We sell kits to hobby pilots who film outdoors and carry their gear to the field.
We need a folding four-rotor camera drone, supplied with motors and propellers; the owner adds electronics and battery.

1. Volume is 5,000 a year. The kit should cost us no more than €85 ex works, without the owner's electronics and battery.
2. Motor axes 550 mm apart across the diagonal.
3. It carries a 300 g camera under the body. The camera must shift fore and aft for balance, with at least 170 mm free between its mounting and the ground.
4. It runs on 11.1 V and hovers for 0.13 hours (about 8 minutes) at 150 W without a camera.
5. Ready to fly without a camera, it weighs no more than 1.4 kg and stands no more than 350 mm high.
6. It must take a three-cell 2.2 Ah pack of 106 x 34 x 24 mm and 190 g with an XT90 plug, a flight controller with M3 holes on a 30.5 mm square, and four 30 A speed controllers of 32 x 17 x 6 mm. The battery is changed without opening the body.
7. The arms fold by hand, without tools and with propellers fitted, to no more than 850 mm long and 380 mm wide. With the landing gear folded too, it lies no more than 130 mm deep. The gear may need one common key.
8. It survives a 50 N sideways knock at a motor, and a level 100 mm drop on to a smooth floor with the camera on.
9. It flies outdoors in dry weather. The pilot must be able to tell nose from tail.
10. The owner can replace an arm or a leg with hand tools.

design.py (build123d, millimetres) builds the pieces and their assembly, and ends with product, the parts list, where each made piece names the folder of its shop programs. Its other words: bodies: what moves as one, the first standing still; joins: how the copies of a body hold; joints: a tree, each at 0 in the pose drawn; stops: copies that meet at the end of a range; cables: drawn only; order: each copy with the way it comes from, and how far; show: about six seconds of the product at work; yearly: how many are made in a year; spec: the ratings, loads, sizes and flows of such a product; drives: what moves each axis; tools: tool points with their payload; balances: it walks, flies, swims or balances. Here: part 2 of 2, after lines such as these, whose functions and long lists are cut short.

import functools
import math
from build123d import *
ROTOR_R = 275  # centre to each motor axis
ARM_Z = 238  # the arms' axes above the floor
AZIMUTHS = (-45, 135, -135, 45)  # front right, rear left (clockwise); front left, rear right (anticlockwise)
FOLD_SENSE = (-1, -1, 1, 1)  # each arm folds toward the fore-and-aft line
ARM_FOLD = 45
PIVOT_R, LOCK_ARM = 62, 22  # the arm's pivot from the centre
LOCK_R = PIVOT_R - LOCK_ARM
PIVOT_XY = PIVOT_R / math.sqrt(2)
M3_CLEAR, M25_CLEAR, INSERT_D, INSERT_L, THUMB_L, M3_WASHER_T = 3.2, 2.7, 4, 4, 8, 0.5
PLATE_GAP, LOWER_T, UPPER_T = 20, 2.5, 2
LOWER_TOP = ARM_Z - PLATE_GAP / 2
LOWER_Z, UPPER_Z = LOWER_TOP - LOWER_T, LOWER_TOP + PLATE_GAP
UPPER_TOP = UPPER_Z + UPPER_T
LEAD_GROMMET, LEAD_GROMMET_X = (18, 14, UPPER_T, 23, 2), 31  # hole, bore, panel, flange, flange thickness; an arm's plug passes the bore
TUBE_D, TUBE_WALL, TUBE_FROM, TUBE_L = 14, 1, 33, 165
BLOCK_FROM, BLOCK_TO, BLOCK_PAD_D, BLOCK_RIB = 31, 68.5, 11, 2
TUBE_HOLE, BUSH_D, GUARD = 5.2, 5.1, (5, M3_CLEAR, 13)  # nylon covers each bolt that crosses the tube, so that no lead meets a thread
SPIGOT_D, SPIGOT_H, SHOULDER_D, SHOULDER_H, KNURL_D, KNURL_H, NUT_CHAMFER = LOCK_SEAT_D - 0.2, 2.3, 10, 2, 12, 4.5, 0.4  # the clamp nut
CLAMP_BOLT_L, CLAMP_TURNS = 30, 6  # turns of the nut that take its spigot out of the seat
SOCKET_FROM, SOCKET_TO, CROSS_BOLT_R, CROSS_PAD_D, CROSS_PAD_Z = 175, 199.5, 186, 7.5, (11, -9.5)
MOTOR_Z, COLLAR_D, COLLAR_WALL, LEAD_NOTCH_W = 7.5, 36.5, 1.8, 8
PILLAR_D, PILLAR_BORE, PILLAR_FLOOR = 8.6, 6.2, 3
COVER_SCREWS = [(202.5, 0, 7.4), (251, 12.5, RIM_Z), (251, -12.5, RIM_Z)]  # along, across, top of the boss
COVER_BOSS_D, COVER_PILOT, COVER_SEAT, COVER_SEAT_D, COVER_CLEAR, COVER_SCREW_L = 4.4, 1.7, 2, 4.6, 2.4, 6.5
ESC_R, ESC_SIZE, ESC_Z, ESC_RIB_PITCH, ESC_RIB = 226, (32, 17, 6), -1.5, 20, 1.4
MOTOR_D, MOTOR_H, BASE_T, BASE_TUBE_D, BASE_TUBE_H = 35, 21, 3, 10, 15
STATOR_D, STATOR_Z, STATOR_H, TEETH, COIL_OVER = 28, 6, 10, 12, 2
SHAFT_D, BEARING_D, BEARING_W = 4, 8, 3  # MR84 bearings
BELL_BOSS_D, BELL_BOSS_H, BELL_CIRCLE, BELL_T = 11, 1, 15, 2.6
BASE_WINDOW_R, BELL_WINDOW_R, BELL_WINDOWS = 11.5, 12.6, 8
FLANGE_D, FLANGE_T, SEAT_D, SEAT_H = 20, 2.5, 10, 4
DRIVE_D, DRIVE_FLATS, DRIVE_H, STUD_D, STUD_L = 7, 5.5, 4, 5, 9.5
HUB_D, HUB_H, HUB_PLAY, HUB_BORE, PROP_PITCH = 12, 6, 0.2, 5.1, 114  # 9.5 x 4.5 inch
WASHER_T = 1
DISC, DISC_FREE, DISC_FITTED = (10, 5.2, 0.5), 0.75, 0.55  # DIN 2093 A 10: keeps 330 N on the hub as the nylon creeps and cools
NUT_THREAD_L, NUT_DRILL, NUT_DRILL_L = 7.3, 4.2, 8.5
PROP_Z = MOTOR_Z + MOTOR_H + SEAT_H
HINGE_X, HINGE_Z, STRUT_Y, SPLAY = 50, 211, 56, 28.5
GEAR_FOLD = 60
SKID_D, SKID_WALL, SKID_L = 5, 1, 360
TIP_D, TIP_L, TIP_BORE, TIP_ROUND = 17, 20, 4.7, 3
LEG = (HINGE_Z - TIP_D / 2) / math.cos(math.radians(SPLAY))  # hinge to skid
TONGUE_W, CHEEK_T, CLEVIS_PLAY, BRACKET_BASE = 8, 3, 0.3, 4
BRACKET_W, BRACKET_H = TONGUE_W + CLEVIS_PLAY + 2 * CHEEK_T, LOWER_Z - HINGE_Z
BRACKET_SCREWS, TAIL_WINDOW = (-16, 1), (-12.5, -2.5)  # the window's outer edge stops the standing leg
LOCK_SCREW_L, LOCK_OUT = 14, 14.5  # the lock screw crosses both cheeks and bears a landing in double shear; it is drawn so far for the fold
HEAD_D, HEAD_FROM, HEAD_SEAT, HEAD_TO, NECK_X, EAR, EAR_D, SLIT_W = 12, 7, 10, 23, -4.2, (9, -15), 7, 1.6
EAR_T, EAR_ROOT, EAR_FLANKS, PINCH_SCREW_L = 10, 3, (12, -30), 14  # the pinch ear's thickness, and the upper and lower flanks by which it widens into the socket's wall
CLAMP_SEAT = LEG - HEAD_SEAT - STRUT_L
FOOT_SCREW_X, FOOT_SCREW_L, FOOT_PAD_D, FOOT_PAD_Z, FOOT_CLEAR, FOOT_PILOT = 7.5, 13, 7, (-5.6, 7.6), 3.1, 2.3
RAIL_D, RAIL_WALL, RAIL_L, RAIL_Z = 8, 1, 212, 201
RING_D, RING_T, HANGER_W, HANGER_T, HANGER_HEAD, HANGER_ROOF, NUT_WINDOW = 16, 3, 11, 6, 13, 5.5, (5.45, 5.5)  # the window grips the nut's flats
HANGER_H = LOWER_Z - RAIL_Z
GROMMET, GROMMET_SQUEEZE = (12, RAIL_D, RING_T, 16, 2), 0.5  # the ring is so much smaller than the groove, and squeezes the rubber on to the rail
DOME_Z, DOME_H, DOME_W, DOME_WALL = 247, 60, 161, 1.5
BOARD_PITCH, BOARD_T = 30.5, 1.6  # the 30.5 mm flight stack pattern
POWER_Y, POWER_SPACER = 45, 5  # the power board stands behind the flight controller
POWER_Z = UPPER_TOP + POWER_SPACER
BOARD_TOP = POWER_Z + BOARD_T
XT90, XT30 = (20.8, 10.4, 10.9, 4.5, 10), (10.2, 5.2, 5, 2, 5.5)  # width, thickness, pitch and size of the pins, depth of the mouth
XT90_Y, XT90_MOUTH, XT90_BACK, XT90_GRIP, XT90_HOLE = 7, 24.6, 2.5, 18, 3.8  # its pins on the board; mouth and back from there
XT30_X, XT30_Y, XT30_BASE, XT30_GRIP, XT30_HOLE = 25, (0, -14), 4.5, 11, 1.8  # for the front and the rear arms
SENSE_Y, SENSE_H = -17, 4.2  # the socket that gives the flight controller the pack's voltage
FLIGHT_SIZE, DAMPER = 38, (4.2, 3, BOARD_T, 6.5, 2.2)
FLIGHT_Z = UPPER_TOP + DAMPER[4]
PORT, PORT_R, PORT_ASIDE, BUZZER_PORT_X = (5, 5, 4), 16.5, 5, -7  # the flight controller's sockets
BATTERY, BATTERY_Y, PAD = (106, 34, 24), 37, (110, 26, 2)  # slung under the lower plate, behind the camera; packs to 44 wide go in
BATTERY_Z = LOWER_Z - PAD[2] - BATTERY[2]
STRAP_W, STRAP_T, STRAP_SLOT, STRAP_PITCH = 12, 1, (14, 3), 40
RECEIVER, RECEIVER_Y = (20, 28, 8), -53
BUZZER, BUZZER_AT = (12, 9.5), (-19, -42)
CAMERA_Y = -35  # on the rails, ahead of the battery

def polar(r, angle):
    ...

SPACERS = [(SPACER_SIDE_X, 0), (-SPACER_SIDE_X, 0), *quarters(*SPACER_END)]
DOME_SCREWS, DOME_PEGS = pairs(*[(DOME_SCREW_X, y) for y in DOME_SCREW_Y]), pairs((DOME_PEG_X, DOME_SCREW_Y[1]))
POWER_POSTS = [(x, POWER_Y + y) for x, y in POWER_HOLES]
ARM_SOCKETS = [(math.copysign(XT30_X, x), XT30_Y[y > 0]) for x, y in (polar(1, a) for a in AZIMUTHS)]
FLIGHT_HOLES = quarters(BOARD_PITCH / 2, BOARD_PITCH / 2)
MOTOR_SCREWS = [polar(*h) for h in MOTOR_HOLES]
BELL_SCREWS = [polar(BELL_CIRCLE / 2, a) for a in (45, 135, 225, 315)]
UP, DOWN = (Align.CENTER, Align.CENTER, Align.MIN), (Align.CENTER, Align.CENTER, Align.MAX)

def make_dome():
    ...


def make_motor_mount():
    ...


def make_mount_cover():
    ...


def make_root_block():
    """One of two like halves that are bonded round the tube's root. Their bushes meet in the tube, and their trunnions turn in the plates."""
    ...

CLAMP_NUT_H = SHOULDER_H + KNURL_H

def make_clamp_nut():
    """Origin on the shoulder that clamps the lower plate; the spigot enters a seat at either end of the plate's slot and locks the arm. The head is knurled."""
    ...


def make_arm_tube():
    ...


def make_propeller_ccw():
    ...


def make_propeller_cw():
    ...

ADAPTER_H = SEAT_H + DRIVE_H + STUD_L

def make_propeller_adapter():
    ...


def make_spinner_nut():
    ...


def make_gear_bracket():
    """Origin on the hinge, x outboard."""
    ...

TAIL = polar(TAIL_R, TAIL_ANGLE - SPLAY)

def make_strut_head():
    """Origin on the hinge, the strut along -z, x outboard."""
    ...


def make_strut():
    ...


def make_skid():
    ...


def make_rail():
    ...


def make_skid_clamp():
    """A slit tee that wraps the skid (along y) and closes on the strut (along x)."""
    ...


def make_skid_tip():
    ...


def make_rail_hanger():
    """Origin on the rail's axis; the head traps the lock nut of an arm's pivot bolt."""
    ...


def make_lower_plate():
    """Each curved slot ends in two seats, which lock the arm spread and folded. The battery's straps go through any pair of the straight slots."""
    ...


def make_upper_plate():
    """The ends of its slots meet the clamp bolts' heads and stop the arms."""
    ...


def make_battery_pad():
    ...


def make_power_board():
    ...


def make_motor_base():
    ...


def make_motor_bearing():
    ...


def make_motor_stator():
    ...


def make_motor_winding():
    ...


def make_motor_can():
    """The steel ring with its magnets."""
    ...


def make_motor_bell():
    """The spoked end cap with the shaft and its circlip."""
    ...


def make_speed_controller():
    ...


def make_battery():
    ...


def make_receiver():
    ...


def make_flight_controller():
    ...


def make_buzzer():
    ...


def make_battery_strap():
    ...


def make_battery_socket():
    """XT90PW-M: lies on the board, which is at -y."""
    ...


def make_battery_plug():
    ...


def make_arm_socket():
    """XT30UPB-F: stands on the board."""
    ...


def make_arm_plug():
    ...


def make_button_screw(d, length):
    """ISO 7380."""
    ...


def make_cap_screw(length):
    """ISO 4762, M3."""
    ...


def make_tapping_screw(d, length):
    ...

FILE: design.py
def make_lock_nut(d):
    """ISO 10511."""
    flats, hexagon, high = {2.5: (5, 2, 2.75), 3: (5.5, 2.4, 4)}[d]
    with BuildPart() as nut:
        Cylinder(flats / 2 - 0.15, high, align=UP)
        fillet(nut.edges().sort_by(Axis.Z)[-1], 0.4)
        with BuildSketch():
            RegularPolygon(flats / 2, 6, major_radius=False, rotation=90)
        extrude(amount=hexagon)
        Hole(d / 2, high)
    return nut.part


def make_sleeve(outside, bore, length):
    """Washers, spacers and bolt guards."""
    with BuildPart() as sleeve:
        Cylinder(outside / 2, length, align=UP)
        Hole(bore / 2, length)
    return sleeve.part


def make_insert(length):
    with BuildPart() as insert:
        Cylinder(INSERT_D / 2, length, align=DOWN)
        Hole(3 / 2, length)
    return insert.part


def make_thumb_screw():
    d, collar, high = 12, 5, 7.5
    with BuildPart() as screw:
        with Locations((0, 0, collar)):
            Cylinder(d / 2, high - collar, align=UP)
            with PolarLocations(d / 2, 24):
                Box(0.6, 0.6, high - collar, rotation=(0, 0, 45), align=UP, mode=Mode.SUBTRACT)
        Cylinder(6 / 2, collar, align=UP)
        Cylinder(3 / 2, THUMB_L, align=DOWN)
        chamfer(screw.edges().sort_by(Axis.Z)[0], 0.3)
    return screw.part


def make_disc_spring():
    """DIN 2093, drawn free; the nut presses it down to DISC_FITTED."""
    outside, inside, thick = DISC
    with BuildPart() as disc:
        with BuildSketch(Plane.XZ):
            Polygon((outside / 2, 0), (outside / 2, thick), (inside / 2, DISC_FREE), (inside / 2, DISC_FREE - thick), align=None)
        revolve(axis=Axis.Z)
    return disc.part


def make_grommet(hole, bore, panel, flange, lip):
    with BuildPart() as grommet:
        with Locations((0, 0, (panel + lip) / 2), (0, 0, -(panel + lip) / 2)):
            Cylinder(flange / 2, lip)
        fillet(grommet.edges().filter_by(GeomType.CIRCLE), 0.3 * lip)
        Cylinder(hole / 2, panel)
        Hole(bore / 2, panel + lip)
    return grommet.part


# ======================================================================== places
FLIP = Rot(180, 0, 0)
ARMS = [Pos(0, 0, ARM_Z) * Rot(0, 0, a) for a in AZIMUTHS]
MOTORS = [arm * Pos(ROTOR_R, 0, MOTOR_Z) for arm in ARMS]
ROTORS = [arm * Pos(ROTOR_R, 0, PROP_Z) * Rot(0, 0, 90) for arm in ARMS]  # on the propellers' seats
SIDES = [Rot(0, 0, 0), Rot(0, 0, 180)]  # right, left
ENDS = [(side, way) for side in SIDES for way in (-1, 1)]
HINGES = [side * Pos(HINGE_X, way * STRUT_Y, HINGE_Z) for side, way in ENDS]
LEGS = [hinge * Rot(0, -SPLAY, 0) for hinge in HINGES]
OUTWARD = [Rot(-90 * way, 0, 0) for side, way in ENDS]  # turns z toward the near end of the skid
LOCKS = [leg * Pos(TAIL[0], 0, TAIL[1]) * out for leg, out in zip(LEGS, OUTWARD)]
FEET = [leg * Pos(0, 0, -LEG) * Rot(0, -90, 0) for leg in LEGS]
SKID_X = HINGE_X + LEG * math.sin(math.radians(SPLAY))
HANGERS = [Pos(*polar(PIVOT_R, a), RAIL_Z) for a in AZIMUTHS]
ALONG_Y, FORE_AND_AFT = Rot(-90, 0, 0), Rot(0, 0, 90)
INLET = Pos(0, POWER_Y + XT90_Y + XT90_MOUTH, BOARD_TOP + XT90[1] / 2) * Rot(90, 0, 0)  # the mouth of the battery's socket
OUTLETS = [Pos(x, POWER_Y + y, BOARD_TOP + XT30_BASE) * FORE_AND_AFT for x, y in ARM_SOCKETS]

if __name__ == "__main__":
    mount, cover, block, tube, controller = make_motor_mount(), make_mount_cover(), make_root_block(), make_arm_tube(), make_speed_controller()
    base, bearing, stator, winding, can, bell = make_motor_base(), make_motor_bearing(), make_motor_stator(), make_motor_winding(), make_motor_can(), make_motor_bell()
    adapter, clockwise, anticlockwise, spinner = make_propeller_adapter(), make_propeller_cw(), make_propeller_ccw(), make_spinner_nut()
    bracket, head, strut, clamp, skid, tip = make_gear_bracket(), make_strut_head(), make_strut(), make_skid_clamp(), make_skid(), make_skid_tip()
    hanger, rail, grommet, lead_grommet, damper = make_rail_hanger(), make_rail(), make_grommet(*GROMMET), make_grommet(*LEAD_GROMMET), make_grommet(*DAMPER)
    m3 = {length: make_button_screw(3, length) for length in (6, 14, 20, 25, 35)}
    m25 = {length: make_button_screw(2.5, length) for length in (5, PINCH_SCREW_L)}
    nut3, nut25, clamp_nut, thumb_screw = make_lock_nut(3), make_lock_nut(2.5), make_clamp_nut(), make_thumb_screw()
    cover_screw, foot_screw = make_tapping_screw(2.2, COVER_SCREW_L), make_tapping_screw(2.9, FOOT_SCREW_L)
    clamp_bolt, lock_screw, disc_spring = make_cap_screw(CLAMP_BOLT_L), make_cap_screw(LOCK_SCREW_L), make_disc_spring()
    insert, long_insert, washer3, washer5 = make_insert(INSERT_L), make_insert(TONGUE_W), make_sleeve(7, 3.2, M3_WASHER_T), make_sleeve(10, 5.3, WASHER_T)
    spacer, board_spacer, guard = make_sleeve(6, 3, PLATE_GAP), make_sleeve(6, M3_CLEAR, POWER_SPACER), make_sleeve(*GUARD)
    strap, arm_socket, arm_plug = make_battery_strap(), make_arm_socket(), make_arm_plug()
    assembly = Compound(children=[
        Pos(0, 0, LOWER_Z) * make_lower_plate(),  # Lower plate-1
        Pos(0, 0, UPPER_Z) * make_upper_plate(),  # Upper plate-1
        *[Pos(*p, LOWER_TOP) * spacer for p in SPACERS],  # Plate spacer
        *[Pos(*p, LOWER_Z) * FLIP * m3[6] for p in SPACERS],  # Plate screw
        *[Pos(*p, UPPER_TOP) * m3[6] for p in SPACERS],  # Plate screw
        Pos(0, 0, DOME_Z) * make_dome(),  # Dome-1
        *[Pos(*p, UPPER_TOP) * FLIP * insert for p in DOME_SCREWS],  # Dome insert
        *[Pos(*p, UPPER_Z) * FLIP * washer3 for p in DOME_SCREWS],  # Dome washer
        *[Pos(*p, UPPER_Z - M3_WASHER_T) * FLIP * thumb_screw for p in DOME_SCREWS],  # Dome thumb screw
        *[arm * Rot(turn, 0, 0) * block for arm in ARMS for turn in (0, 180)],  # Root block
        *[arm * Pos(TUBE_FROM, 0, 0) * tube for arm in ARMS],  # Arm tube
        *[Pos(*polar(PIVOT_R, a), UPPER_TOP) * washer3 for a in AZIMUTHS],  # Pivot washer
        *[Pos(*polar(PIVOT_R, a), UPPER_TOP + M3_WASHER_T) * m3[35] for a in AZIMUTHS],  # Pivot bolt
        *[place * Pos(0, 0, HANGER_H - HANGER_ROOF) * FLIP * nut3 for place in HANGERS],  # Pivot nut
        *[arm * Pos(LOCK_R, 0, PLATE_GAP / 2) * clamp_bolt for arm in ARMS],  # Clamp bolt
        *[Pos(*polar(LOCK_R, a), LOWER_Z) * clamp_nut for a in AZIMUTHS],  # Clamp nut
        *[arm * mount for arm in ARMS[::2]],  # Front motor mount
        *[arm * mount for arm in ARMS[1::2]],  # Motor mount
        *[arm * Pos(CROSS_BOLT_R, 0, -GUARD[2] / 2) * guard for arm in ARMS],  # Bolt guard
        *[arm * Pos(CROSS_BOLT_R, 0, CROSS_PAD_Z[0]) * m3[25] for arm in ARMS],  # Cross bolt
        *[arm * Pos(CROSS_BOLT_R, 0, CROSS_PAD_Z[1]) * FLIP * nut3 for arm in ARMS],  # Cross nut
        *[arm * Pos(ESC_R, 0, ESC_Z) * controller for arm in ARMS],  # Speed controller
        *[arm * cover for arm in ARMS],  # Mount cover
        *[arm * Pos(x, y, z + COVER_SEAT) * cover_screw for arm in ARMS for x, y, z in COVER_SCREWS],  # Cover screw
        *[motor * base for motor in MOTORS],  # Motor base
        *[motor * Pos(0, 0, z) * bearing for motor in MOTORS for z in (0, BASE_TUBE_H - BEARING_W)],  # Motor bearing
        *[motor * stator for motor in MOTORS],  # Motor stator
        *[motor * winding for motor in MOTORS],  # Motor winding
        *[motor * can for motor in MOTORS],  # Motor magnet ring
        *[motor * bell for motor in MOTORS],  # Motor bell
        *[motor * Pos(*p, -PILLAR_FLOOR) * FLIP * m3[6] for motor in MOTORS for p in MOTOR_SCREWS],  # Motor screw
        *[rotor * Pos(0, 0, -SEAT_H) * adapter for rotor in ROTORS[:2]],  # Left-hand propeller adapter
        *[rotor * Pos(0, 0, -SEAT_H) * adapter for rotor in ROTORS[2:]],  # Propeller adapter
        *[rotor * Pos(*p, FLANGE_T - SEAT_H) * m25[5] for rotor in ROTORS for p in BELL_SCREWS],  # Adapter screw
        *[rotor * clockwise for rotor in ROTORS[:2]],  # Propeller CW
        *[rotor * anticlockwise for rotor in ROTORS[2:]],  # Propeller CCW
        *[rotor * Pos(0, 0, HUB_H) * washer5 for rotor in ROTORS],  # Hub washer
        *[rotor * Pos(0, 0, HUB_H + WASHER_T) * disc_spring for rotor in ROTORS],  # Hub spring
        *[rotor * Pos(0, 0, HUB_H + WASHER_T + DISC_FITTED) * spinner for rotor in ROTORS[:2]],  # Left-hand spinner nut
        *[rotor * Pos(0, 0, HUB_H + WASHER_T + DISC_FITTED) * spinner for rotor in ROTORS[2:]],  # Spinner nut
        *[hinge * bracket for hinge in HINGES],  # Gear bracket
        *[hinge * Pos(x, 0, BRACKET_H) * insert for hinge in HINGES for x in BRACKET_SCREWS],  # Bracket insert
        *[hinge * Pos(x, 0, BRACKET_H + LOWER_T) * m3[6] for hinge in HINGES for x in BRACKET_SCREWS],  # Bracket screw
        *[hinge * out * FLIP * Pos(0, 0, BRACKET_W / 2) * m3[20] for hinge, out in zip(HINGES, OUTWARD)],  # Hinge bolt
        *[hinge * out * Pos(0, 0, BRACKET_W / 2) * nut3 for hinge, out in zip(HINGES, OUTWARD)],  # Hinge nut
        *[leg * head for leg in LEGS],  # Strut head
        *[lock * Pos(0, 0, TONGUE_W / 2) * long_insert for lock in LOCKS],  # Tail insert
        *[lock * Pos(0, 0, BRACKET_W / 2) * lock_screw for lock in LOCKS],  # Gear lock screw
        *[leg * Pos(EAR[0], 0, EAR[1]) * out * Pos(0, 0, EAR_T / 2) * m25[PINCH_SCREW_L] for leg, out in zip(LEGS, OUTWARD)],  # Pinch screw
        *[leg * Pos(EAR[0], 0, EAR[1]) * out * FLIP * Pos(0, 0, EAR_T / 2) * nut25 for leg, out in zip(LEGS, OUTWARD)],  # Pinch nut
        *[foot * Pos(CLAMP_SEAT, 0, 0) * strut for foot in FEET],  # Strut
        *[foot * clamp for foot in FEET],  # Skid clamp
        *[foot * Pos(FOOT_SCREW_X, 0, FOOT_PAD_Z[0]) * FLIP * foot_screw for foot in FEET],  # Foot screw
        *[side * Pos(SKID_X, -SKID_L / 2, TIP_D / 2) * Rot(0, 0, 90) * skid for side in SIDES],  # Skid
        *[side * Pos(SKID_X, way * (SKID_L - TIP_L) / 2, TIP_D / 2) * ALONG_Y * tip for side, way in ENDS],  # Skid tip
        *[place * hanger for place in HANGERS],  # Rail hanger
        *[place * ALONG_Y * grommet for place in HANGERS],  # Rail grommet
        *[side * Pos(PIVOT_XY, -RAIL_L / 2, RAIL_Z) * Rot(0, 0, 90) * rail for side in SIDES],  # Payload rail
        Pos(0, POWER_Y, POWER_Z) * make_power_board(),  # Power board-1
        *[Pos(*p, UPPER_TOP) * board_spacer for p in POWER_POSTS],  # Board spacer
        *[Pos(*p, BOARD_TOP) * m3[14] for p in POWER_POSTS],  # Board screw
        *[Pos(*p, UPPER_Z) * FLIP * nut3 for p in POWER_POSTS],  # Board nut
        INLET * make_battery_socket(),  # Battery socket-1
        INLET * make_battery_plug(),  # Battery plug-1
        *[place * arm_socket for place in OUTLETS],  # Arm socket
        *[place * arm_plug for place in OUTLETS],  # Arm plug
        Pos(0, 0, FLIGHT_Z) * make_flight_controller(),  # Flight controller-1
        *[Pos(*p, FLIGHT_Z + BOARD_T / 2) * damper for p in FLIGHT_HOLES],  # Damping grommet
        *[Pos(*p, UPPER_Z) * FLIP * m3[14] for p in FLIGHT_HOLES],  # Board screw
        *[Pos(*p, FLIGHT_Z + BOARD_T + DAMPER[4]) * nut3 for p in FLIGHT_HOLES],  # Board nut
        *[Pos(side * LEAD_GROMMET_X, 0, UPPER_Z + UPPER_T / 2) * lead_grommet for side in (1, -1)],  # Lead grommet
        Pos(0, RECEIVER_Y, UPPER_TOP) * make_receiver(),  # Receiver-1
        Pos(*BUZZER_AT, UPPER_TOP) * make_buzzer(),  # Buzzer-1
        Pos(0, 0, LOWER_Z - PAD[2]) * FORE_AND_AFT * make_battery_pad(),  # Battery pad-1
        Pos(0, BATTERY_Y, BATTERY_Z) * FORE_AND_AFT * make_battery(),  # Battery-1
        *[Pos(0, y, BATTERY_Z) * FORE_AND_AFT * strap for y in (0, STRAP_PITCH)],  # Battery strap
    ])


# ======================================================================== product
def copies(name, count=1, k=0):
    """The names of the k-th set of count copies."""
    return [f"{name}-{k * count + i + 1}" for i in range(count)]


def point(place, x=0, y=0, z=0):
    return [round(v, 3) for v in (place * Pos(x, y, z)).position]


def way(place, x, y, z):
    return [round(v, 4) for v in ((place * Pos(x, y, z)).position - place.position).normalized()]


def put(names, direction=(0, 0, 1), travel=40):
    return {"put": [names] if isinstance(names, str) else names, "from": list(direction), "travel": travel}


def made(folder, material, finish):
    return {"folder": folder, "material": material, "finish": finish}


def bought(name, material, finish, grams, *threads):
    return {"bought": name, "material": material, "finish": finish, "grams": grams, **({"threads": list(threads)} if threads else {})}


def standard(name, finish="blackened steel"):
    return {"bought": name, "finish": finish}


def thread(d, x, y, z0, z1, male=False):
    return {"male": male, "d": d, "pitch": {2.5: 0.45, 3: 0.5, 5: 0.8}[d], "from": [x, y, z0], "to": [x, y, z1]}


CARBON = "phenolic laminate"
NYLON, ALLOY, BLACK, CARBON_BLACK, YELLOW, BRIGHT = "PA6-GF30", "aluminium 6061-T6", "#161616 plastic", "#1f1f1f plastic", "#d8b010 plastic", "stainless steel"
OUTRUNNER = "brushless outrunner motor 2810, 35 mm, 900 KV, 30 A, shaft 4, sensorless"
STUD_THREAD, NUT_THREAD = thread(STUD_D, 0, 0, ADAPTER_H - STUD_L, ADAPTER_H, male=True), thread(STUD_D, 0, 0, 0, NUT_THREAD_L)
PIECES = {
    "Lower plate": made("lower_plate", CARBON, CARBON_BLACK),
    "Upper plate": made("upper_plate", CARBON, CARBON_BLACK),
    "Arm tube": made("arm_tube", CARBON, CARBON_BLACK),
    "Strut": made("strut", "FR4", CARBON_BLACK),  # glass-epoxy tube, as phenolic may break in a drop
    "Skid": made("skid", CARBON, CARBON_BLACK),
    "Payload rail": made("rail", CARBON, CARBON_BLACK),
    "Dome": made("dome", "ASA", BLACK),
    "Root block": made("root_block", NYLON, BLACK),
    "Front motor mount": made("motor_mount_front", NYLON, "#f06010 plastic"),  # orange marks the nose
    "Motor mount": made("motor_mount", NYLON, BLACK),
    "Mount cover": made("mount_cover", NYLON, BLACK),
    "Propeller CW": made("propeller_cw", NYLON, BLACK),
    "Propeller CCW": made("propeller_ccw", NYLON, BLACK),
    "Gear bracket": made("gear_bracket", NYLON, BLACK),
    "Strut head": made("strut_head", NYLON, BLACK),
    "Skid clamp": made("skid_clamp", NYLON, BLACK),
    "Rail hanger": made("rail_hanger", NYLON, BLACK),
    "Skid tip": made("skid_tip", "rubber EPDM", "#e0c614 rubber"),
    "Battery pad": made("battery_pad", "foam", "black rubber"),
    "Propeller adapter": {**made("propeller_adapter", ALLOY, "aluminium"), "threads": [STUD_THREAD]},
    "Spinner nut": {**made("spinner_nut", ALLOY, "aluminium"), "threads": [NUT_THREAD]},
    # on the clockwise rotors, so that no starting jerk slackens a nut; disc spring and thread lock keep it tight
    "Left-hand propeller adapter": {**made("propeller_adapter_left", ALLOY, "aluminium"), "threads": [{**STUD_THREAD, "left": True}]},
    "Left-hand spinner nut": {**made("spinner_nut_left", ALLOY, "aluminium"), "threads": [{**NUT_THREAD, "left": True}]},
    "Clamp nut": {**made("clamp_nut", ALLOY, "black anodised"), "threads": [thread(3, 0, 0, -CLAMP_NUT_H, SPIGOT_H)]},
    "Power board": made("power_board", "FR4", "green"),
    "Motor base": bought(OUTRUNNER, "aluminium", "aluminium", 7, *[thread(3, *p, 0, BASE_T) for p in MOTOR_SCREWS]),
    "Motor bearing": bought(OUTRUNNER, "bearing steel", "steel", 0.6),
    "Motor stator": bought(OUTRUNNER, "silicon steel", "grey steel", 22),
    "Motor winding": bought(OUTRUNNER, "copper", "copper", 14),
    "Motor magnet ring": bought(OUTRUNNER, "steel and neodymium", "black paint", 25),
    "Motor bell": bought(OUTRUNNER, "aluminium and steel", "aluminium", 8, *[thread(2.5, *p, MOTOR_H, MOTOR_H - BELL_T) for p in BELL_SCREWS]),
    "Speed controller": bought("brushless speed controller 30 A for multirotors, 3S 11.1 V, no low-voltage cut-off, with 5 V 2 A regulator, on foam tape", "FR4 in heat-shrink sleeve", "#202830 plastic", 14),
    "Flight controller": bought("multirotor flight controller 5 V, gyro, accelerometer and barometer, battery monitor with alarm output and landing failsafe, holes 30.5", "FR4", "#14301e plastic", 9),
    "Buzzer": bought("buzzer 5 V 30 mA 85 dB, 12 x 9.5, with lead and plug, on foam tape", "PBT", BLACK, 2),
    "Receiver": bought("radio receiver 2.4 GHz, 6 channels on one serial lead, 5 V, with aerial and failsafe, on foam tape", "ABS", BLACK, 7),
    "Battery": bought("lithium polymer battery 3S 11.1 V 2.2 Ah 60C, with balance lead", "cells in heat-shrink sleeve", "#14161c plastic", 190),
    "Battery plug": bought("XT90 plug 90 A, 120 A for seconds, on the battery's leads", "PA6", YELLOW, 8),
    "Battery socket": bought("XT90PW-M board socket 90 A, 120 A for seconds", "PA6", YELLOW, 8),
    "Arm socket": bought("XT30UPB-F board socket 15 A, 30 A for seconds", "PA6", YELLOW, 0.7),
    "Arm plug": bought("XT30U-M plug 15 A, 30 A for seconds, on a speed controller's leads", "PA6", YELLOW, 0.7),
    "Battery strap": {**bought("hook-and-loop strap 12 x 200", "fabric", "black fabric", 2), "flexible": True},
    "Rail grommet": {**bought("rubber grommet for a 12 mm hole, 12 x 8, 3 mm panel", "rubber", "black rubber", 1.03), "flexible": True},
    "Lead grommet": {**bought("rubber grommet for an 18 mm hole, 18 x 14, 2 mm panel", "rubber", "black rubber", 1.5), "flexible": True},
    "Damping grommet": {**bought("silicone damping grommet M3 for a 4.2 mm hole, 1.6 mm board", "silicone", "#2050a0 rubber", 0.2), "flexible": True},
    "Plate spacer": bought("aluminium round spacer M3 x 20, threaded, outside 6", "aluminium", "black anodised", 1.21, thread(3, 0, 0, 0, PLATE_GAP)),
    "Board spacer": bought("aluminium round spacer M3 x 5, plain, outside 6", "aluminium", "aluminium", 0.27),
    "Bolt guard": bought("nylon round spacer M3 x 13, plain, outside 5", "PA6", "white plastic", 0.17),
    "Hub spring": {**bought("disc spring DIN 2093 A, 10 x 5.2 x 0.5, 325 N", "spring steel 51CrV4", "blackened steel", 0.22), "flexible": True},
    "Dome thumb screw": bought("knurled thumb screw M3 x 8, with collar, head 12 x 7.5", "stainless steel 303", "blackened steel", 3.6, thread(3, 0, 0, 0, -THUMB_L, male=True)),
    # with a nylon locking patch:
    "Gear lock screw": standard(f"ISO4762 M3x{LOCK_SCREW_L}"),
    "Clamp bolt": standard(f"ISO4762 M3x{CLAMP_BOLT_L}"),
    # plain:
    "Cover screw": standard("TAPPING 2.2x6.5", BRIGHT),
    "Foot screw": standard("TAPPING 2.9x13"),
    "Hub washer": standard("ISO7089 M5", BRIGHT),
    "Tail insert": standard("INSERT M3x8", "brass"),
    **{name: standard("INSERT M3x4", "brass") for name in ("Dome insert", "Bracket insert")},
    "Pivot washer": standard("ISO7089 M3"),
    "Dome washer": standard("DIN137 M3"),  # wave washers keep what fingers tighten from shaking loose
    # with medium thread lock, as on the spinner nuts:
    "Adapter screw": standard("ISO7380 M2.5x5", BRIGHT),
    **{name: standard("ISO7380 M3x6") for name in ("Plate screw", "Bracket screw", "Motor screw")},
    # with nylon-insert nuts:
    "Cross bolt": standard("ISO7380 M3x25", BRIGHT),
    **{name: standard(f"ISO7380 {size}") for name, size in (("Pivot bolt", "M3x35"), ("Hinge bolt", "M3x20"), ("Board screw", "M3x14"), ("Pinch screw", f"M2.5x{PINCH_SCREW_L}"))},
    **{name: standard("ISO10511 M3") for name in ("Pivot nut", "Hinge nut", "Board nut", "Cross nut")},
    "Pinch nut": standard("ISO10511 M2.5"),
}

CORNERS, GEARS = ("front right", "rear left", "front left", "rear right"), ("right gear", "left gear")
PROPELLERS = copies("Propeller CW", 2) + copies("Propeller CCW", 2)  # each diagonal has one hand, so that the torques cancel
MOUNTS = [f"{name}-{n}" for n in (1, 2) for name in ("Front motor mount", "Motor mount")]  # in the order of the corners
ADAPTERS = copies("Left-hand propeller adapter", 2) + copies("Propeller adapter", 2)
SPINNERS = copies("Left-hand spinner nut", 2) + copies("Spinner nut", 2)
ON_ARM = {"Root block": 2, "Arm tube": 1, "Clamp bolt": 1, "Bolt guard": 1, "Cross bolt": 1, "Cross nut": 1, "Speed controller": 1, "Mount cover": 1, "Cover screw": 3,
          "Motor base": 1, "Motor bearing": 2, "Motor stator": 1, "Motor winding": 1, "Motor screw": 4}
ON_ROTOR = {"Motor magnet ring": 1, "Motor bell": 1, "Adapter screw": 4, "Hub washer": 1, "Hub spring": 1}
ON_GEAR = {"Strut head": 2, "Tail insert": 2, "Pinch screw": 2, "Pinch nut": 2, "Strut": 2, "Skid clamp": 2, "Foot screw": 2, "Skid": 1, "Skid tip": 2}
ABOVE, BELOW = (0, 0, 1), (0, 0, -1)


def members(counts, k):
    return [copy for name, count in counts.items() for copy in copies(name, count, k)]


BODIES = {"frame": ["Lower plate-1"]}
JOINTS, STOPS, DRIVES = [], [], []
RAIL_ARMS = ((1, 4), (3, 2))  # the arms on whose pivot bolts each rail hangs
JOINS = [["Battery pad-1", "Lower plate-1", "glue"], *[[name, "Upper plate-1", "glue"] for name in ("Receiver-1", "Buzzer-1")],  # these and the speed controllers stick by adhesive foam
         *[[name, held, "tie"] for name in copies("Battery strap", 2) for held in ("Battery-1", "Lower plate-1")],  # drawn tight and closed by hook and loop
         *[[name, "Power board-1", "solder"] for name in ("Battery socket-1", *copies("Arm socket", 4))],
         ["Battery plug-1", "Battery socket-1", "press"], *[[f"Arm plug-{n}", f"Arm socket-{n}", "press"] for n in range(1, 5)],  # held by their sprung contacts and pulled by hand
         *[[name, "Upper plate-1", "snap"] for name in copies("Lead grommet", 2)],
         *[[f"Payload rail-{k}", f"Rail grommet-{n}", "press"] for k, arms in enumerate(RAIL_ARMS, 1) for n in arms]]
ARMS_FREE = {f"{corner} lock": 360 * CLAMP_TURNS for corner in CORNERS}
for k, (corner, lock) in enumerate(zip(CORNERS, ARMS_FREE)):
    n, fold, arm = k + 1, FOLD_SENSE[k] * ARM_FOLD, f"{corner} arm"
    BODIES[arm], BODIES[f"{corner} rotor"], BODIES[lock] = members(ON_ARM, k) + [MOUNTS[k]], members(ON_ROTOR, k) + [ADAPTERS[k], PROPELLERS[k], SPINNERS[k]], [f"Clamp nut-{n}"]
    JOINTS += [{"name": f"{corner} fold", "type": "hinge", "on": "frame", "moves": arm, "at": point(ARMS[k], PIVOT_R), "axis": ABOVE, "range": sorted((0, fold)),
                "after": {lock: ARMS_FREE[lock]}, "holds_by": [f"Clamp nut-{n}", "Lower plate-1"]},
               {"name": lock, "type": "screw", "on": arm, "moves": lock, "at": point(ARMS[k], LOCK_R), "axis": BELOW, "pitch": 0.5, "range": [0, 360 * (CLAMP_BOLT_L - PLATE_GAP) / 0.5], "comes_out": True},
               {"name": f"{corner} rotor", "type": "hinge", "on": arm, "moves": f"{corner} rotor", "at": point(MOTORS[k]), "axis": ABOVE}]
    STOPS += [*[{"joint": f"{corner} fold", "at": at, "between": [f"Clamp bolt-{n}", "Upper plate-1"]} for at in (0, fold)], {"joint": lock, "at": 0, "between": [f"Clamp nut-{n}", "Lower plate-1"]}]
    # 10.6 mN m an ampere: 14 A lasting, 28 A for an instant; 8,000 rpm with the propeller on
    DRIVES.append({"joint": f"{corner} rotor", "by": [f"Motor stator-{n}", f"Motor magnet ring-{n}"], "rated": 0.15, "peak": 0.3, "speed": 8000 * 6})
    JOINS += [*[[name, f"Arm tube-{n}", "glue"] for name in (*copies("Root block", 2, k), MOUNTS[k], f"Bolt guard-{n}")], [f"Clamp bolt-{n}", f"Root block-{2 * n - 1}", "glue"],  # epoxy
              [f"Speed controller-{n}", MOUNTS[k], "glue"], [f"Rail grommet-{n}", f"Rail hanger-{n}", "snap"], [f"Damping grommet-{n}", "Flight controller-1", "snap"],
              [f"Strut head-{n}", f"Strut-{n}", "clamp"], *[[f"Skid clamp-{n}", held, "clamp"] for held in (f"Skid-{k // 2 + 1}", f"Strut-{n}")], [f"Skid tip-{n}", f"Skid-{k // 2 + 1}", "press"]]
    # the knurled inserts are melted in
    JOINS += [[f"Dome insert-{n}", "Dome-1", "press"], [f"Tail insert-{n}", f"Strut head-{n}", "press"], *[[name, f"Gear bracket-{n}", "press"] for name in copies("Bracket insert", 2, k)]]
GEAR_FREE = {f"gear lock {n}": 360 * LOCK_OUT / 0.5 for n in range(1, 5)}
for k, gear in enumerate(GEARS):
    locks = dict(list(GEAR_FREE.items())[2 * k:2 * k + 2])
    clevis = f"Gear bracket-{2 * k + 1}"
    BODIES[gear] = members(ON_GEAR, k)
    JOINTS.append({"name": f"{gear} fold", "type": "hinge", "on": "frame", "moves": gear, "at": point(SIDES[k], HINGE_X, 0, HINGE_Z), "axis": way(SIDES[k], 0, -1, 0), "range": [0, GEAR_FOLD], "lifted": True,
                   "after": locks, "holds_by": [f"Gear lock screw-{2 * k + 1}", clevis]})
    STOPS += [{"joint": f"{gear} fold", "at": at, "between": [f"Strut head-{2 * k + 1}", clevis]} for at in (0, GEAR_FOLD)]
    for n, lock in enumerate(locks, 2 * k + 1):
        BODIES[lock] = [f"Gear lock screw-{n}"]
        JOINTS.append({"name": lock, "type": "screw", "on": gear, "moves": lock, "at": point(LOCKS[n - 1]), "axis": way(LOCKS[n - 1], 0, 0, 1), "pitch": 0.5, "range": [0, GEAR_FREE[lock]], "comes_out": True})
        STOPS.append({"joint": lock, "at": 0, "between": [f"Gear lock screw-{n}", f"Gear bracket-{n}"]})


def arm_steps(k):
    n, inboard = k + 1, way(ARMS[k], -1, 0, 0)
    motor = members({name: count for name, count in {**ON_ARM, **ON_ROTOR}.items() if PIECES[name].get("bought") == OUTRUNNER}, k)
    return [{"put": [MOUNTS[k]]}, put(motor), put(copies("Motor screw", 4, k), BELOW), put(f"Speed controller-{n}"),
            put(f"@tube {n}", inboard), put(f"Cross bolt-{n}"),  # the leads are drawn through the tube, and then get their plug
            put(f"Root block-{2 * n - 1}"), put(f"Root block-{2 * n}", BELOW), put(f"Clamp bolt-{n}"),
            put(f"Cross nut-{n}", BELOW),  # tightened in a flat jig, which holds the motor's bell level with the root block's pads within 0.25 degrees until the epoxy has cured
            put(f"Mount cover-{n}"), put(copies("Cover screw", 3, k)), put(ADAPTERS[k]), put(copies("Adapter screw", 4, k))]


def leg_steps(k):
    n, outer, inner, down = k + 1, way(HINGES[k] * OUTWARD[k], 0, 0, 1), way(HINGES[k] * OUTWARD[k], 0, 0, -1), way(LEGS[k], 0, 0, -1)
    return [{"put": [f"Strut head-{n}"]}, put(f"Tail insert-{n}", outer), put(f"Strut-{n}", down), put(f"Pinch screw-{n}", outer), put(f"Pinch nut-{n}", inner),
            put(f"Gear bracket-{n}", way(LEGS[k], 0, 0, 1)), put(copies("Bracket insert", 2, k)), put(f"Hinge bolt-{n}", inner), put(f"Hinge nut-{n}", outer), put(f"Gear lock screw-{n}", outer)]


def skid_steps(k):
    outboard, ahead = way(FEET[2 * k], 0, 0, -1), way(SIDES[k], 0, -1, 0)
    return [put(copies("Skid clamp", 2, k), way(FEET[2 * k], -1, 0, 0)), put(f"Skid-{k + 1}", ahead, SKID_L), put(copies("Foot screw", 2, k), outboard),
            put(f"Skid tip-{2 * k + 1}", ahead), put(f"Skid tip-{2 * k + 2}", way(SIDES[k], 0, 1, 0))]

ORDER = [
    *[{"group": f"tube {n}", "steps": [{"put": [f"Arm tube-{n}"]}, put(f"Bolt guard-{n}", travel=20)]} for n in range(1, 5)],
    *[{"group": f"arm {k + 1}", "steps": arm_steps(k)} for k in range(4)],
    *[{"group": f"leg {k + 1}", "steps": leg_steps(k)} for k in range(4)],
    *[{"group": f"hanger {n}", "steps": [{"put": [f"Rail hanger-{n}"]}, put(f"Rail grommet-{n}", (0, 1, 0), 15), put(f"Pivot nut-{n}", (0, 1, 0), 15)]} for n in range(1, 5)],
    *[{"group": f"rail {k}", "steps": [{"put": [f"Payload rail-{k}"]}, put(f"@hanger {front}", (0, -1, 0), RAIL_L / 2), put(f"@hanger {rear}", (0, 1, 0), RAIL_L / 2)]} for k, (front, rear) in enumerate(RAIL_ARMS, 1)],
    {"group": "power board", "steps": [{"put": ["Power board-1"]}, put(["Battery socket-1", *copies("Arm socket", 4)], travel=20)]},
    {"group": "flight board", "steps": [{"put": ["Flight controller-1"]}, put(copies("Damping grommet", 4), travel=15)]},
    {"group": "top", "steps": [{"put": ["Upper plate-1"]}, put(copies("Lead grommet", 2), travel=15),
                               put(copies("Board spacer", 4)), put("@power board"), put(copies("Board screw", 4)), put(copies("Board nut", 4), BELOW),
                               put(copies("Board screw", 4, 1), BELOW), put("@flight board"), put(copies("Board nut", 4, 1)), put(["Receiver-1", "Buzzer-1"])]},
    {"group": "dome", "steps": [{"put": ["Dome-1"]}, put(copies("Dome insert", 4), BELOW)]},
    {"put": ["Lower plate-1"]}, put("Battery pad-1", BELOW), {"put": copies("Battery strap", 2), "in_place": "threaded"},  # the straps stay in their slots
    put(copies("Plate spacer", 6)), put(copies("Plate screw", 6), BELOW),
    *[step for k in range(4) for step in (put(f"@leg {k + 1}", BELOW), put(copies("Bracket screw", 2, k)))],
    *[step for n in range(1, 5) for step in (put(f"@arm {n}"), put(f"Clamp nut-{n}", BELOW))],  # trunnion and clamp nut place and hold each arm as it is laid
    put("@top"), put(copies("Plate screw", 6, 1)), put(copies("Arm plug", 4), travel=20),  # the arms' plugs come up through the grommets
    put(copies("Pivot washer", 4)),
    *[step for k, arms in enumerate(RAIL_ARMS, 1) for step in (put(f"@rail {k}", BELOW), put([f"Pivot bolt-{n}" for n in arms]))],
    *skid_steps(0), *skid_steps(1),
    put("@dome", travel=70), put(copies("Dome washer", 4), BELOW, 30), put(copies("Dome thumb screw", 4), BELOW, 30),
    put(PROPELLERS), put(copies("Hub washer", 4)), put(copies("Hub spring", 4)), put(SPINNERS),
    put("Battery-1", (0, 1, 0), 120), put("Battery plug-1", (0, 1, 0), 20),  # last, and from outside, as before each flight
]

# Supply rails
#   11.1 V, 60 A at full throttle (13 A in hover, 112 A for an instant): battery (132 A), 12 AWG pair, XT90 plug (the switch), power board.
#   11.1 V, 15 A at full throttle (28 A for an instant), four times: 30 A fuse on the power board, XT30 plug, 16 AWG pair through the arm, 30 A speed controller.
#   5 V, 0.3 A of 2 A: the front right controller's regulator, its signal lead, flight controller, receiver, buzzer.
# Each motor: three 18 AWG phase leads from the speed controller in its mount; no encoder or brake, the controller reads the back voltage.
# Each speed controller: a three-core signal lead from the flight controller, which carries gyro, accelerometer and barometer.
# Flat battery: a two-core lead takes an eleventh of the pack's voltage from the power board to the flight controller, which sounds the buzzer
#   at 10.5 V and lands the craft at 9.9 V. The speed controllers never cut off by themselves.
# The phase leads are soldered and sleeved within each mount; every lead that leaves an arm or a board ends in a keyed plug, and has slack for the fold.
# Stop: disarming by radio, the receiver's failsafe, or pulling the battery's plug, which stands outside the dome at the tail.
BATTERY_LEAD, ARM_LEAD, PHASE_LEAD, SIGNAL_LEAD = 4.3, 2.6, 1.9, 1.5
LEAD_Y, SIGNAL_AT = 4.3, (3.7, 2.4)  # beside the bushes that cross the tube
RISER_X, RISER_Y, SIGNAL_RISER = 28.3, (1.4, 4.2), (25.6, 1.2)  # where the leads stand in their grommet
PLUG_TOP, PORT_TOP = BOARD_TOP + XT30_BASE + XT30_GRIP, FLIGHT_Z + BOARD_T + PORT[2]
RED, DARK, ORANGE = "red rubber", "black rubber", "orange rubber"


def cable(d, finish, *through):
    return {"d": d, "finish": finish, "through": list(through)}


def fixed(at, heading):
    return ["frame", [round(v, 3) for v in at], [round(v, 4) for v in Vector(heading).normalized()]]


def arch(start, end, heading=ABOVE, high=1):
    """A half circle, or a half oval of so much of its height, that leaves start along heading and comes back to end."""
    across = (Vector(end) - Vector(start)) / 2
    out = Vector(heading) * (high * across.length)
    return [fixed(Vector(start) + across * (1 - c) + out * s, out * c + across * s) for c, s in (polar(1, a) for a in range(0, 181, 30))]


def arm_cables(k):
    sx, sy = (math.copysign(1, v) for v in polar(1, AZIMUTHS[k]))
    on_arm = lambda r, t, z, heading=(-1, 0, 0): [f"{CORNERS[k]} arm", point(ARMS[k], r, FOLD_SENSE[k] * t, z), way(ARMS[k], *heading)]
    on_frame = lambda at, heading: fixed((sx * at[0], sy * at[1], at[2]), (sx * heading[0], sy * heading[1], heading[2]))
    through_tube = lambda t, z: [on_arm(ESC_R - ESC_SIZE[0] / 2, t, z + 1), *[on_arm(r, t, z) for r in (SOCKET_TO, CROSS_BOLT_R, PIVOT_R, LOCK_R, BLOCK_FROM)]]
    turns = [  # out of the tube's root and up into the grommet: the outer lead, the inner
        [on_frame((16, 17.9, ARM_Z), (0, -1, 0)), on_frame((18.9, 10.8, ARM_Z), (1, -1, 0)), on_frame((22.5, 7.2, ARM_Z), (1, -1, 0)), on_frame((RISER_X, RISER_Y[0], ARM_Z + 8.2), ABOVE)],
        [on_frame((24.6, 7.9, ARM_Z + 2.75), (1, -1, 0.52)), on_frame((RISER_X, RISER_Y[1], ARM_Z + 10.3), ABOVE)]]
    x, y = ARM_SOCKETS[k]
    leads = []
    for t, turn, riser, pole in zip((LEAD_Y, -LEAD_Y), turns, RISER_Y, (sy, -sy)):  # plus is the rear pin
        leads.append(cable(ARM_LEAD, RED if pole > 0 else DARK, *through_tube(t, 0), *turn,
                           *arch((sx * RISER_X, sy * riser, PLUG_TOP), (x, POWER_Y + y + pole * XT30[2] / 2, PLUG_TOP), high=0.82)))
    leads.append(cable(SIGNAL_LEAD, ORANGE, *through_tube(*SIGNAL_AT), on_frame((15.5, 16, ARM_Z + SIGNAL_AT[1]), (0, -1, 0)), on_frame((21.4, 5.4, ARM_Z + SIGNAL_AT[1]), (1, -1, 0)), on_frame((*SIGNAL_RISER, UPPER_Z - 1), ABOVE),
                       *arch((sx * SIGNAL_RISER[0], sy * SIGNAL_RISER[1], PORT_TOP), (sx * PORT_R, sy * PORT_ASIDE, PORT_TOP))))
    return leads + [cable(PHASE_LEAD, DARK, on_arm(ESC_R + ESC_SIZE[0] / 2, t, 2, (1, 0, 0)), on_arm(ROTOR_R - COLLAR_D / 2, t, 2, (1, 0, 0)), on_arm(ROTOR_R - BASE_WINDOW_R, t, MOTOR_Z + 1, ABOVE),
                          on_arm(ROTOR_R - BASE_WINDOW_R, t, MOTOR_Z + STATOR_Z - COIL_OVER, ABOVE)) for t in (-2, 0, 2)]


CABLES = [lead for k in range(4) for lead in arm_cables(k)]
PACK_END, PLUG_END, AFT = Vector(0, BATTERY_Y + BATTERY[0] / 2, BATTERY_Z + BATTERY[2] / 2), Vector(point(INLET, z=-XT90_GRIP)), (0, 1, 0)
for side, finish in ((1, RED), (-1, DARK)):
    x, y = side * XT90[2] / 2, PLUG_END.Y + 5
    CABLES.append(cable(BATTERY_LEAD, finish, fixed((x, PACK_END.Y, PACK_END.Z), AFT), *arch((x, y, PACK_END.Z), (x, y, PLUG_END.Z), AFT), fixed((x, PLUG_END.Y, PLUG_END.Z), (0, -1, 0))))
SENSE_TOP = BOARD_TOP + SENSE_H
CABLES.append(cable(SIGNAL_LEAD, ORANGE, *arch((0, POWER_Y + SENSE_Y, SENSE_TOP), (0, PORT_R, SENSE_TOP)), fixed((0, PORT_R, PORT_TOP), BELOW)))
for x, y, port in ((0, RECEIVER_Y + RECEIVER[1] / 2, 0), (BUZZER_AT[0], BUZZER_AT[1] + BUZZER[0] / 2, BUZZER_PORT_X)):  # receiver, buzzer
    bend = PORT_TOP - UPPER_TOP - 2
    CABLES.append(cable(SIGNAL_LEAD, ORANGE, fixed((x, y, UPPER_TOP + 2), AFT), *arch((x, y + bend, PORT_TOP), (port, -PORT_R, PORT_TOP))))


def spin(degrees):
    return {f"{corner} rotor": sense * degrees for corner, sense in zip(CORNERS, (-1, -1, 1, 1))}


def fold_arms(share):
    return {f"{corner} fold": sense * share * ARM_FOLD for corner, sense in zip(CORNERS, FOLD_SENSE)}


def fold_gear(share):
    return {f"{gear} fold": share * GEAR_FOLD for gear in GEARS}


product = {
    "name": "Folding 550 mm carbon quadcopter",
    "yearly": 5000,
    "balances": True,
    "pieces": PIECES,
    "bodies": BODIES,
    "joins": JOINS,
    "joints": JOINTS,
    "stops": STOPS,
    "drives": DRIVES,
    "tools": [{"on": "Payload rail-1", "at": [0, CAMERA_Y, RAIL_Z], "payload_kg": 0.3}],
    "cables": CABLES,
    "order": ORDER,
    # the rotors stop with their blades along the arms, which only then can fold
    "show": [{"move": spin(1530), "seconds": 2, "steady": True}, {"move": {**ARMS_FREE, **GEAR_FREE}, "seconds": 0.4}, {"move": {**fold_arms(1), **fold_gear(1)}, "seconds": 1.1},
             {"move": {**fold_arms(0), **fold_gear(0)}, "seconds": 1.1}, {"move": dict.fromkeys([*ARMS_FREE, *GEAR_FREE], 0), "seconds": 0.4}, {"move": spin(2520), "seconds": 1.3, "steady": True}],
    "spec": {"size": [None, None, 307], "grams": 980 + 190 + 85, "volts": 11.1, "watts": 150, "run_hours": 0.13, "use": "outdoor"},
}
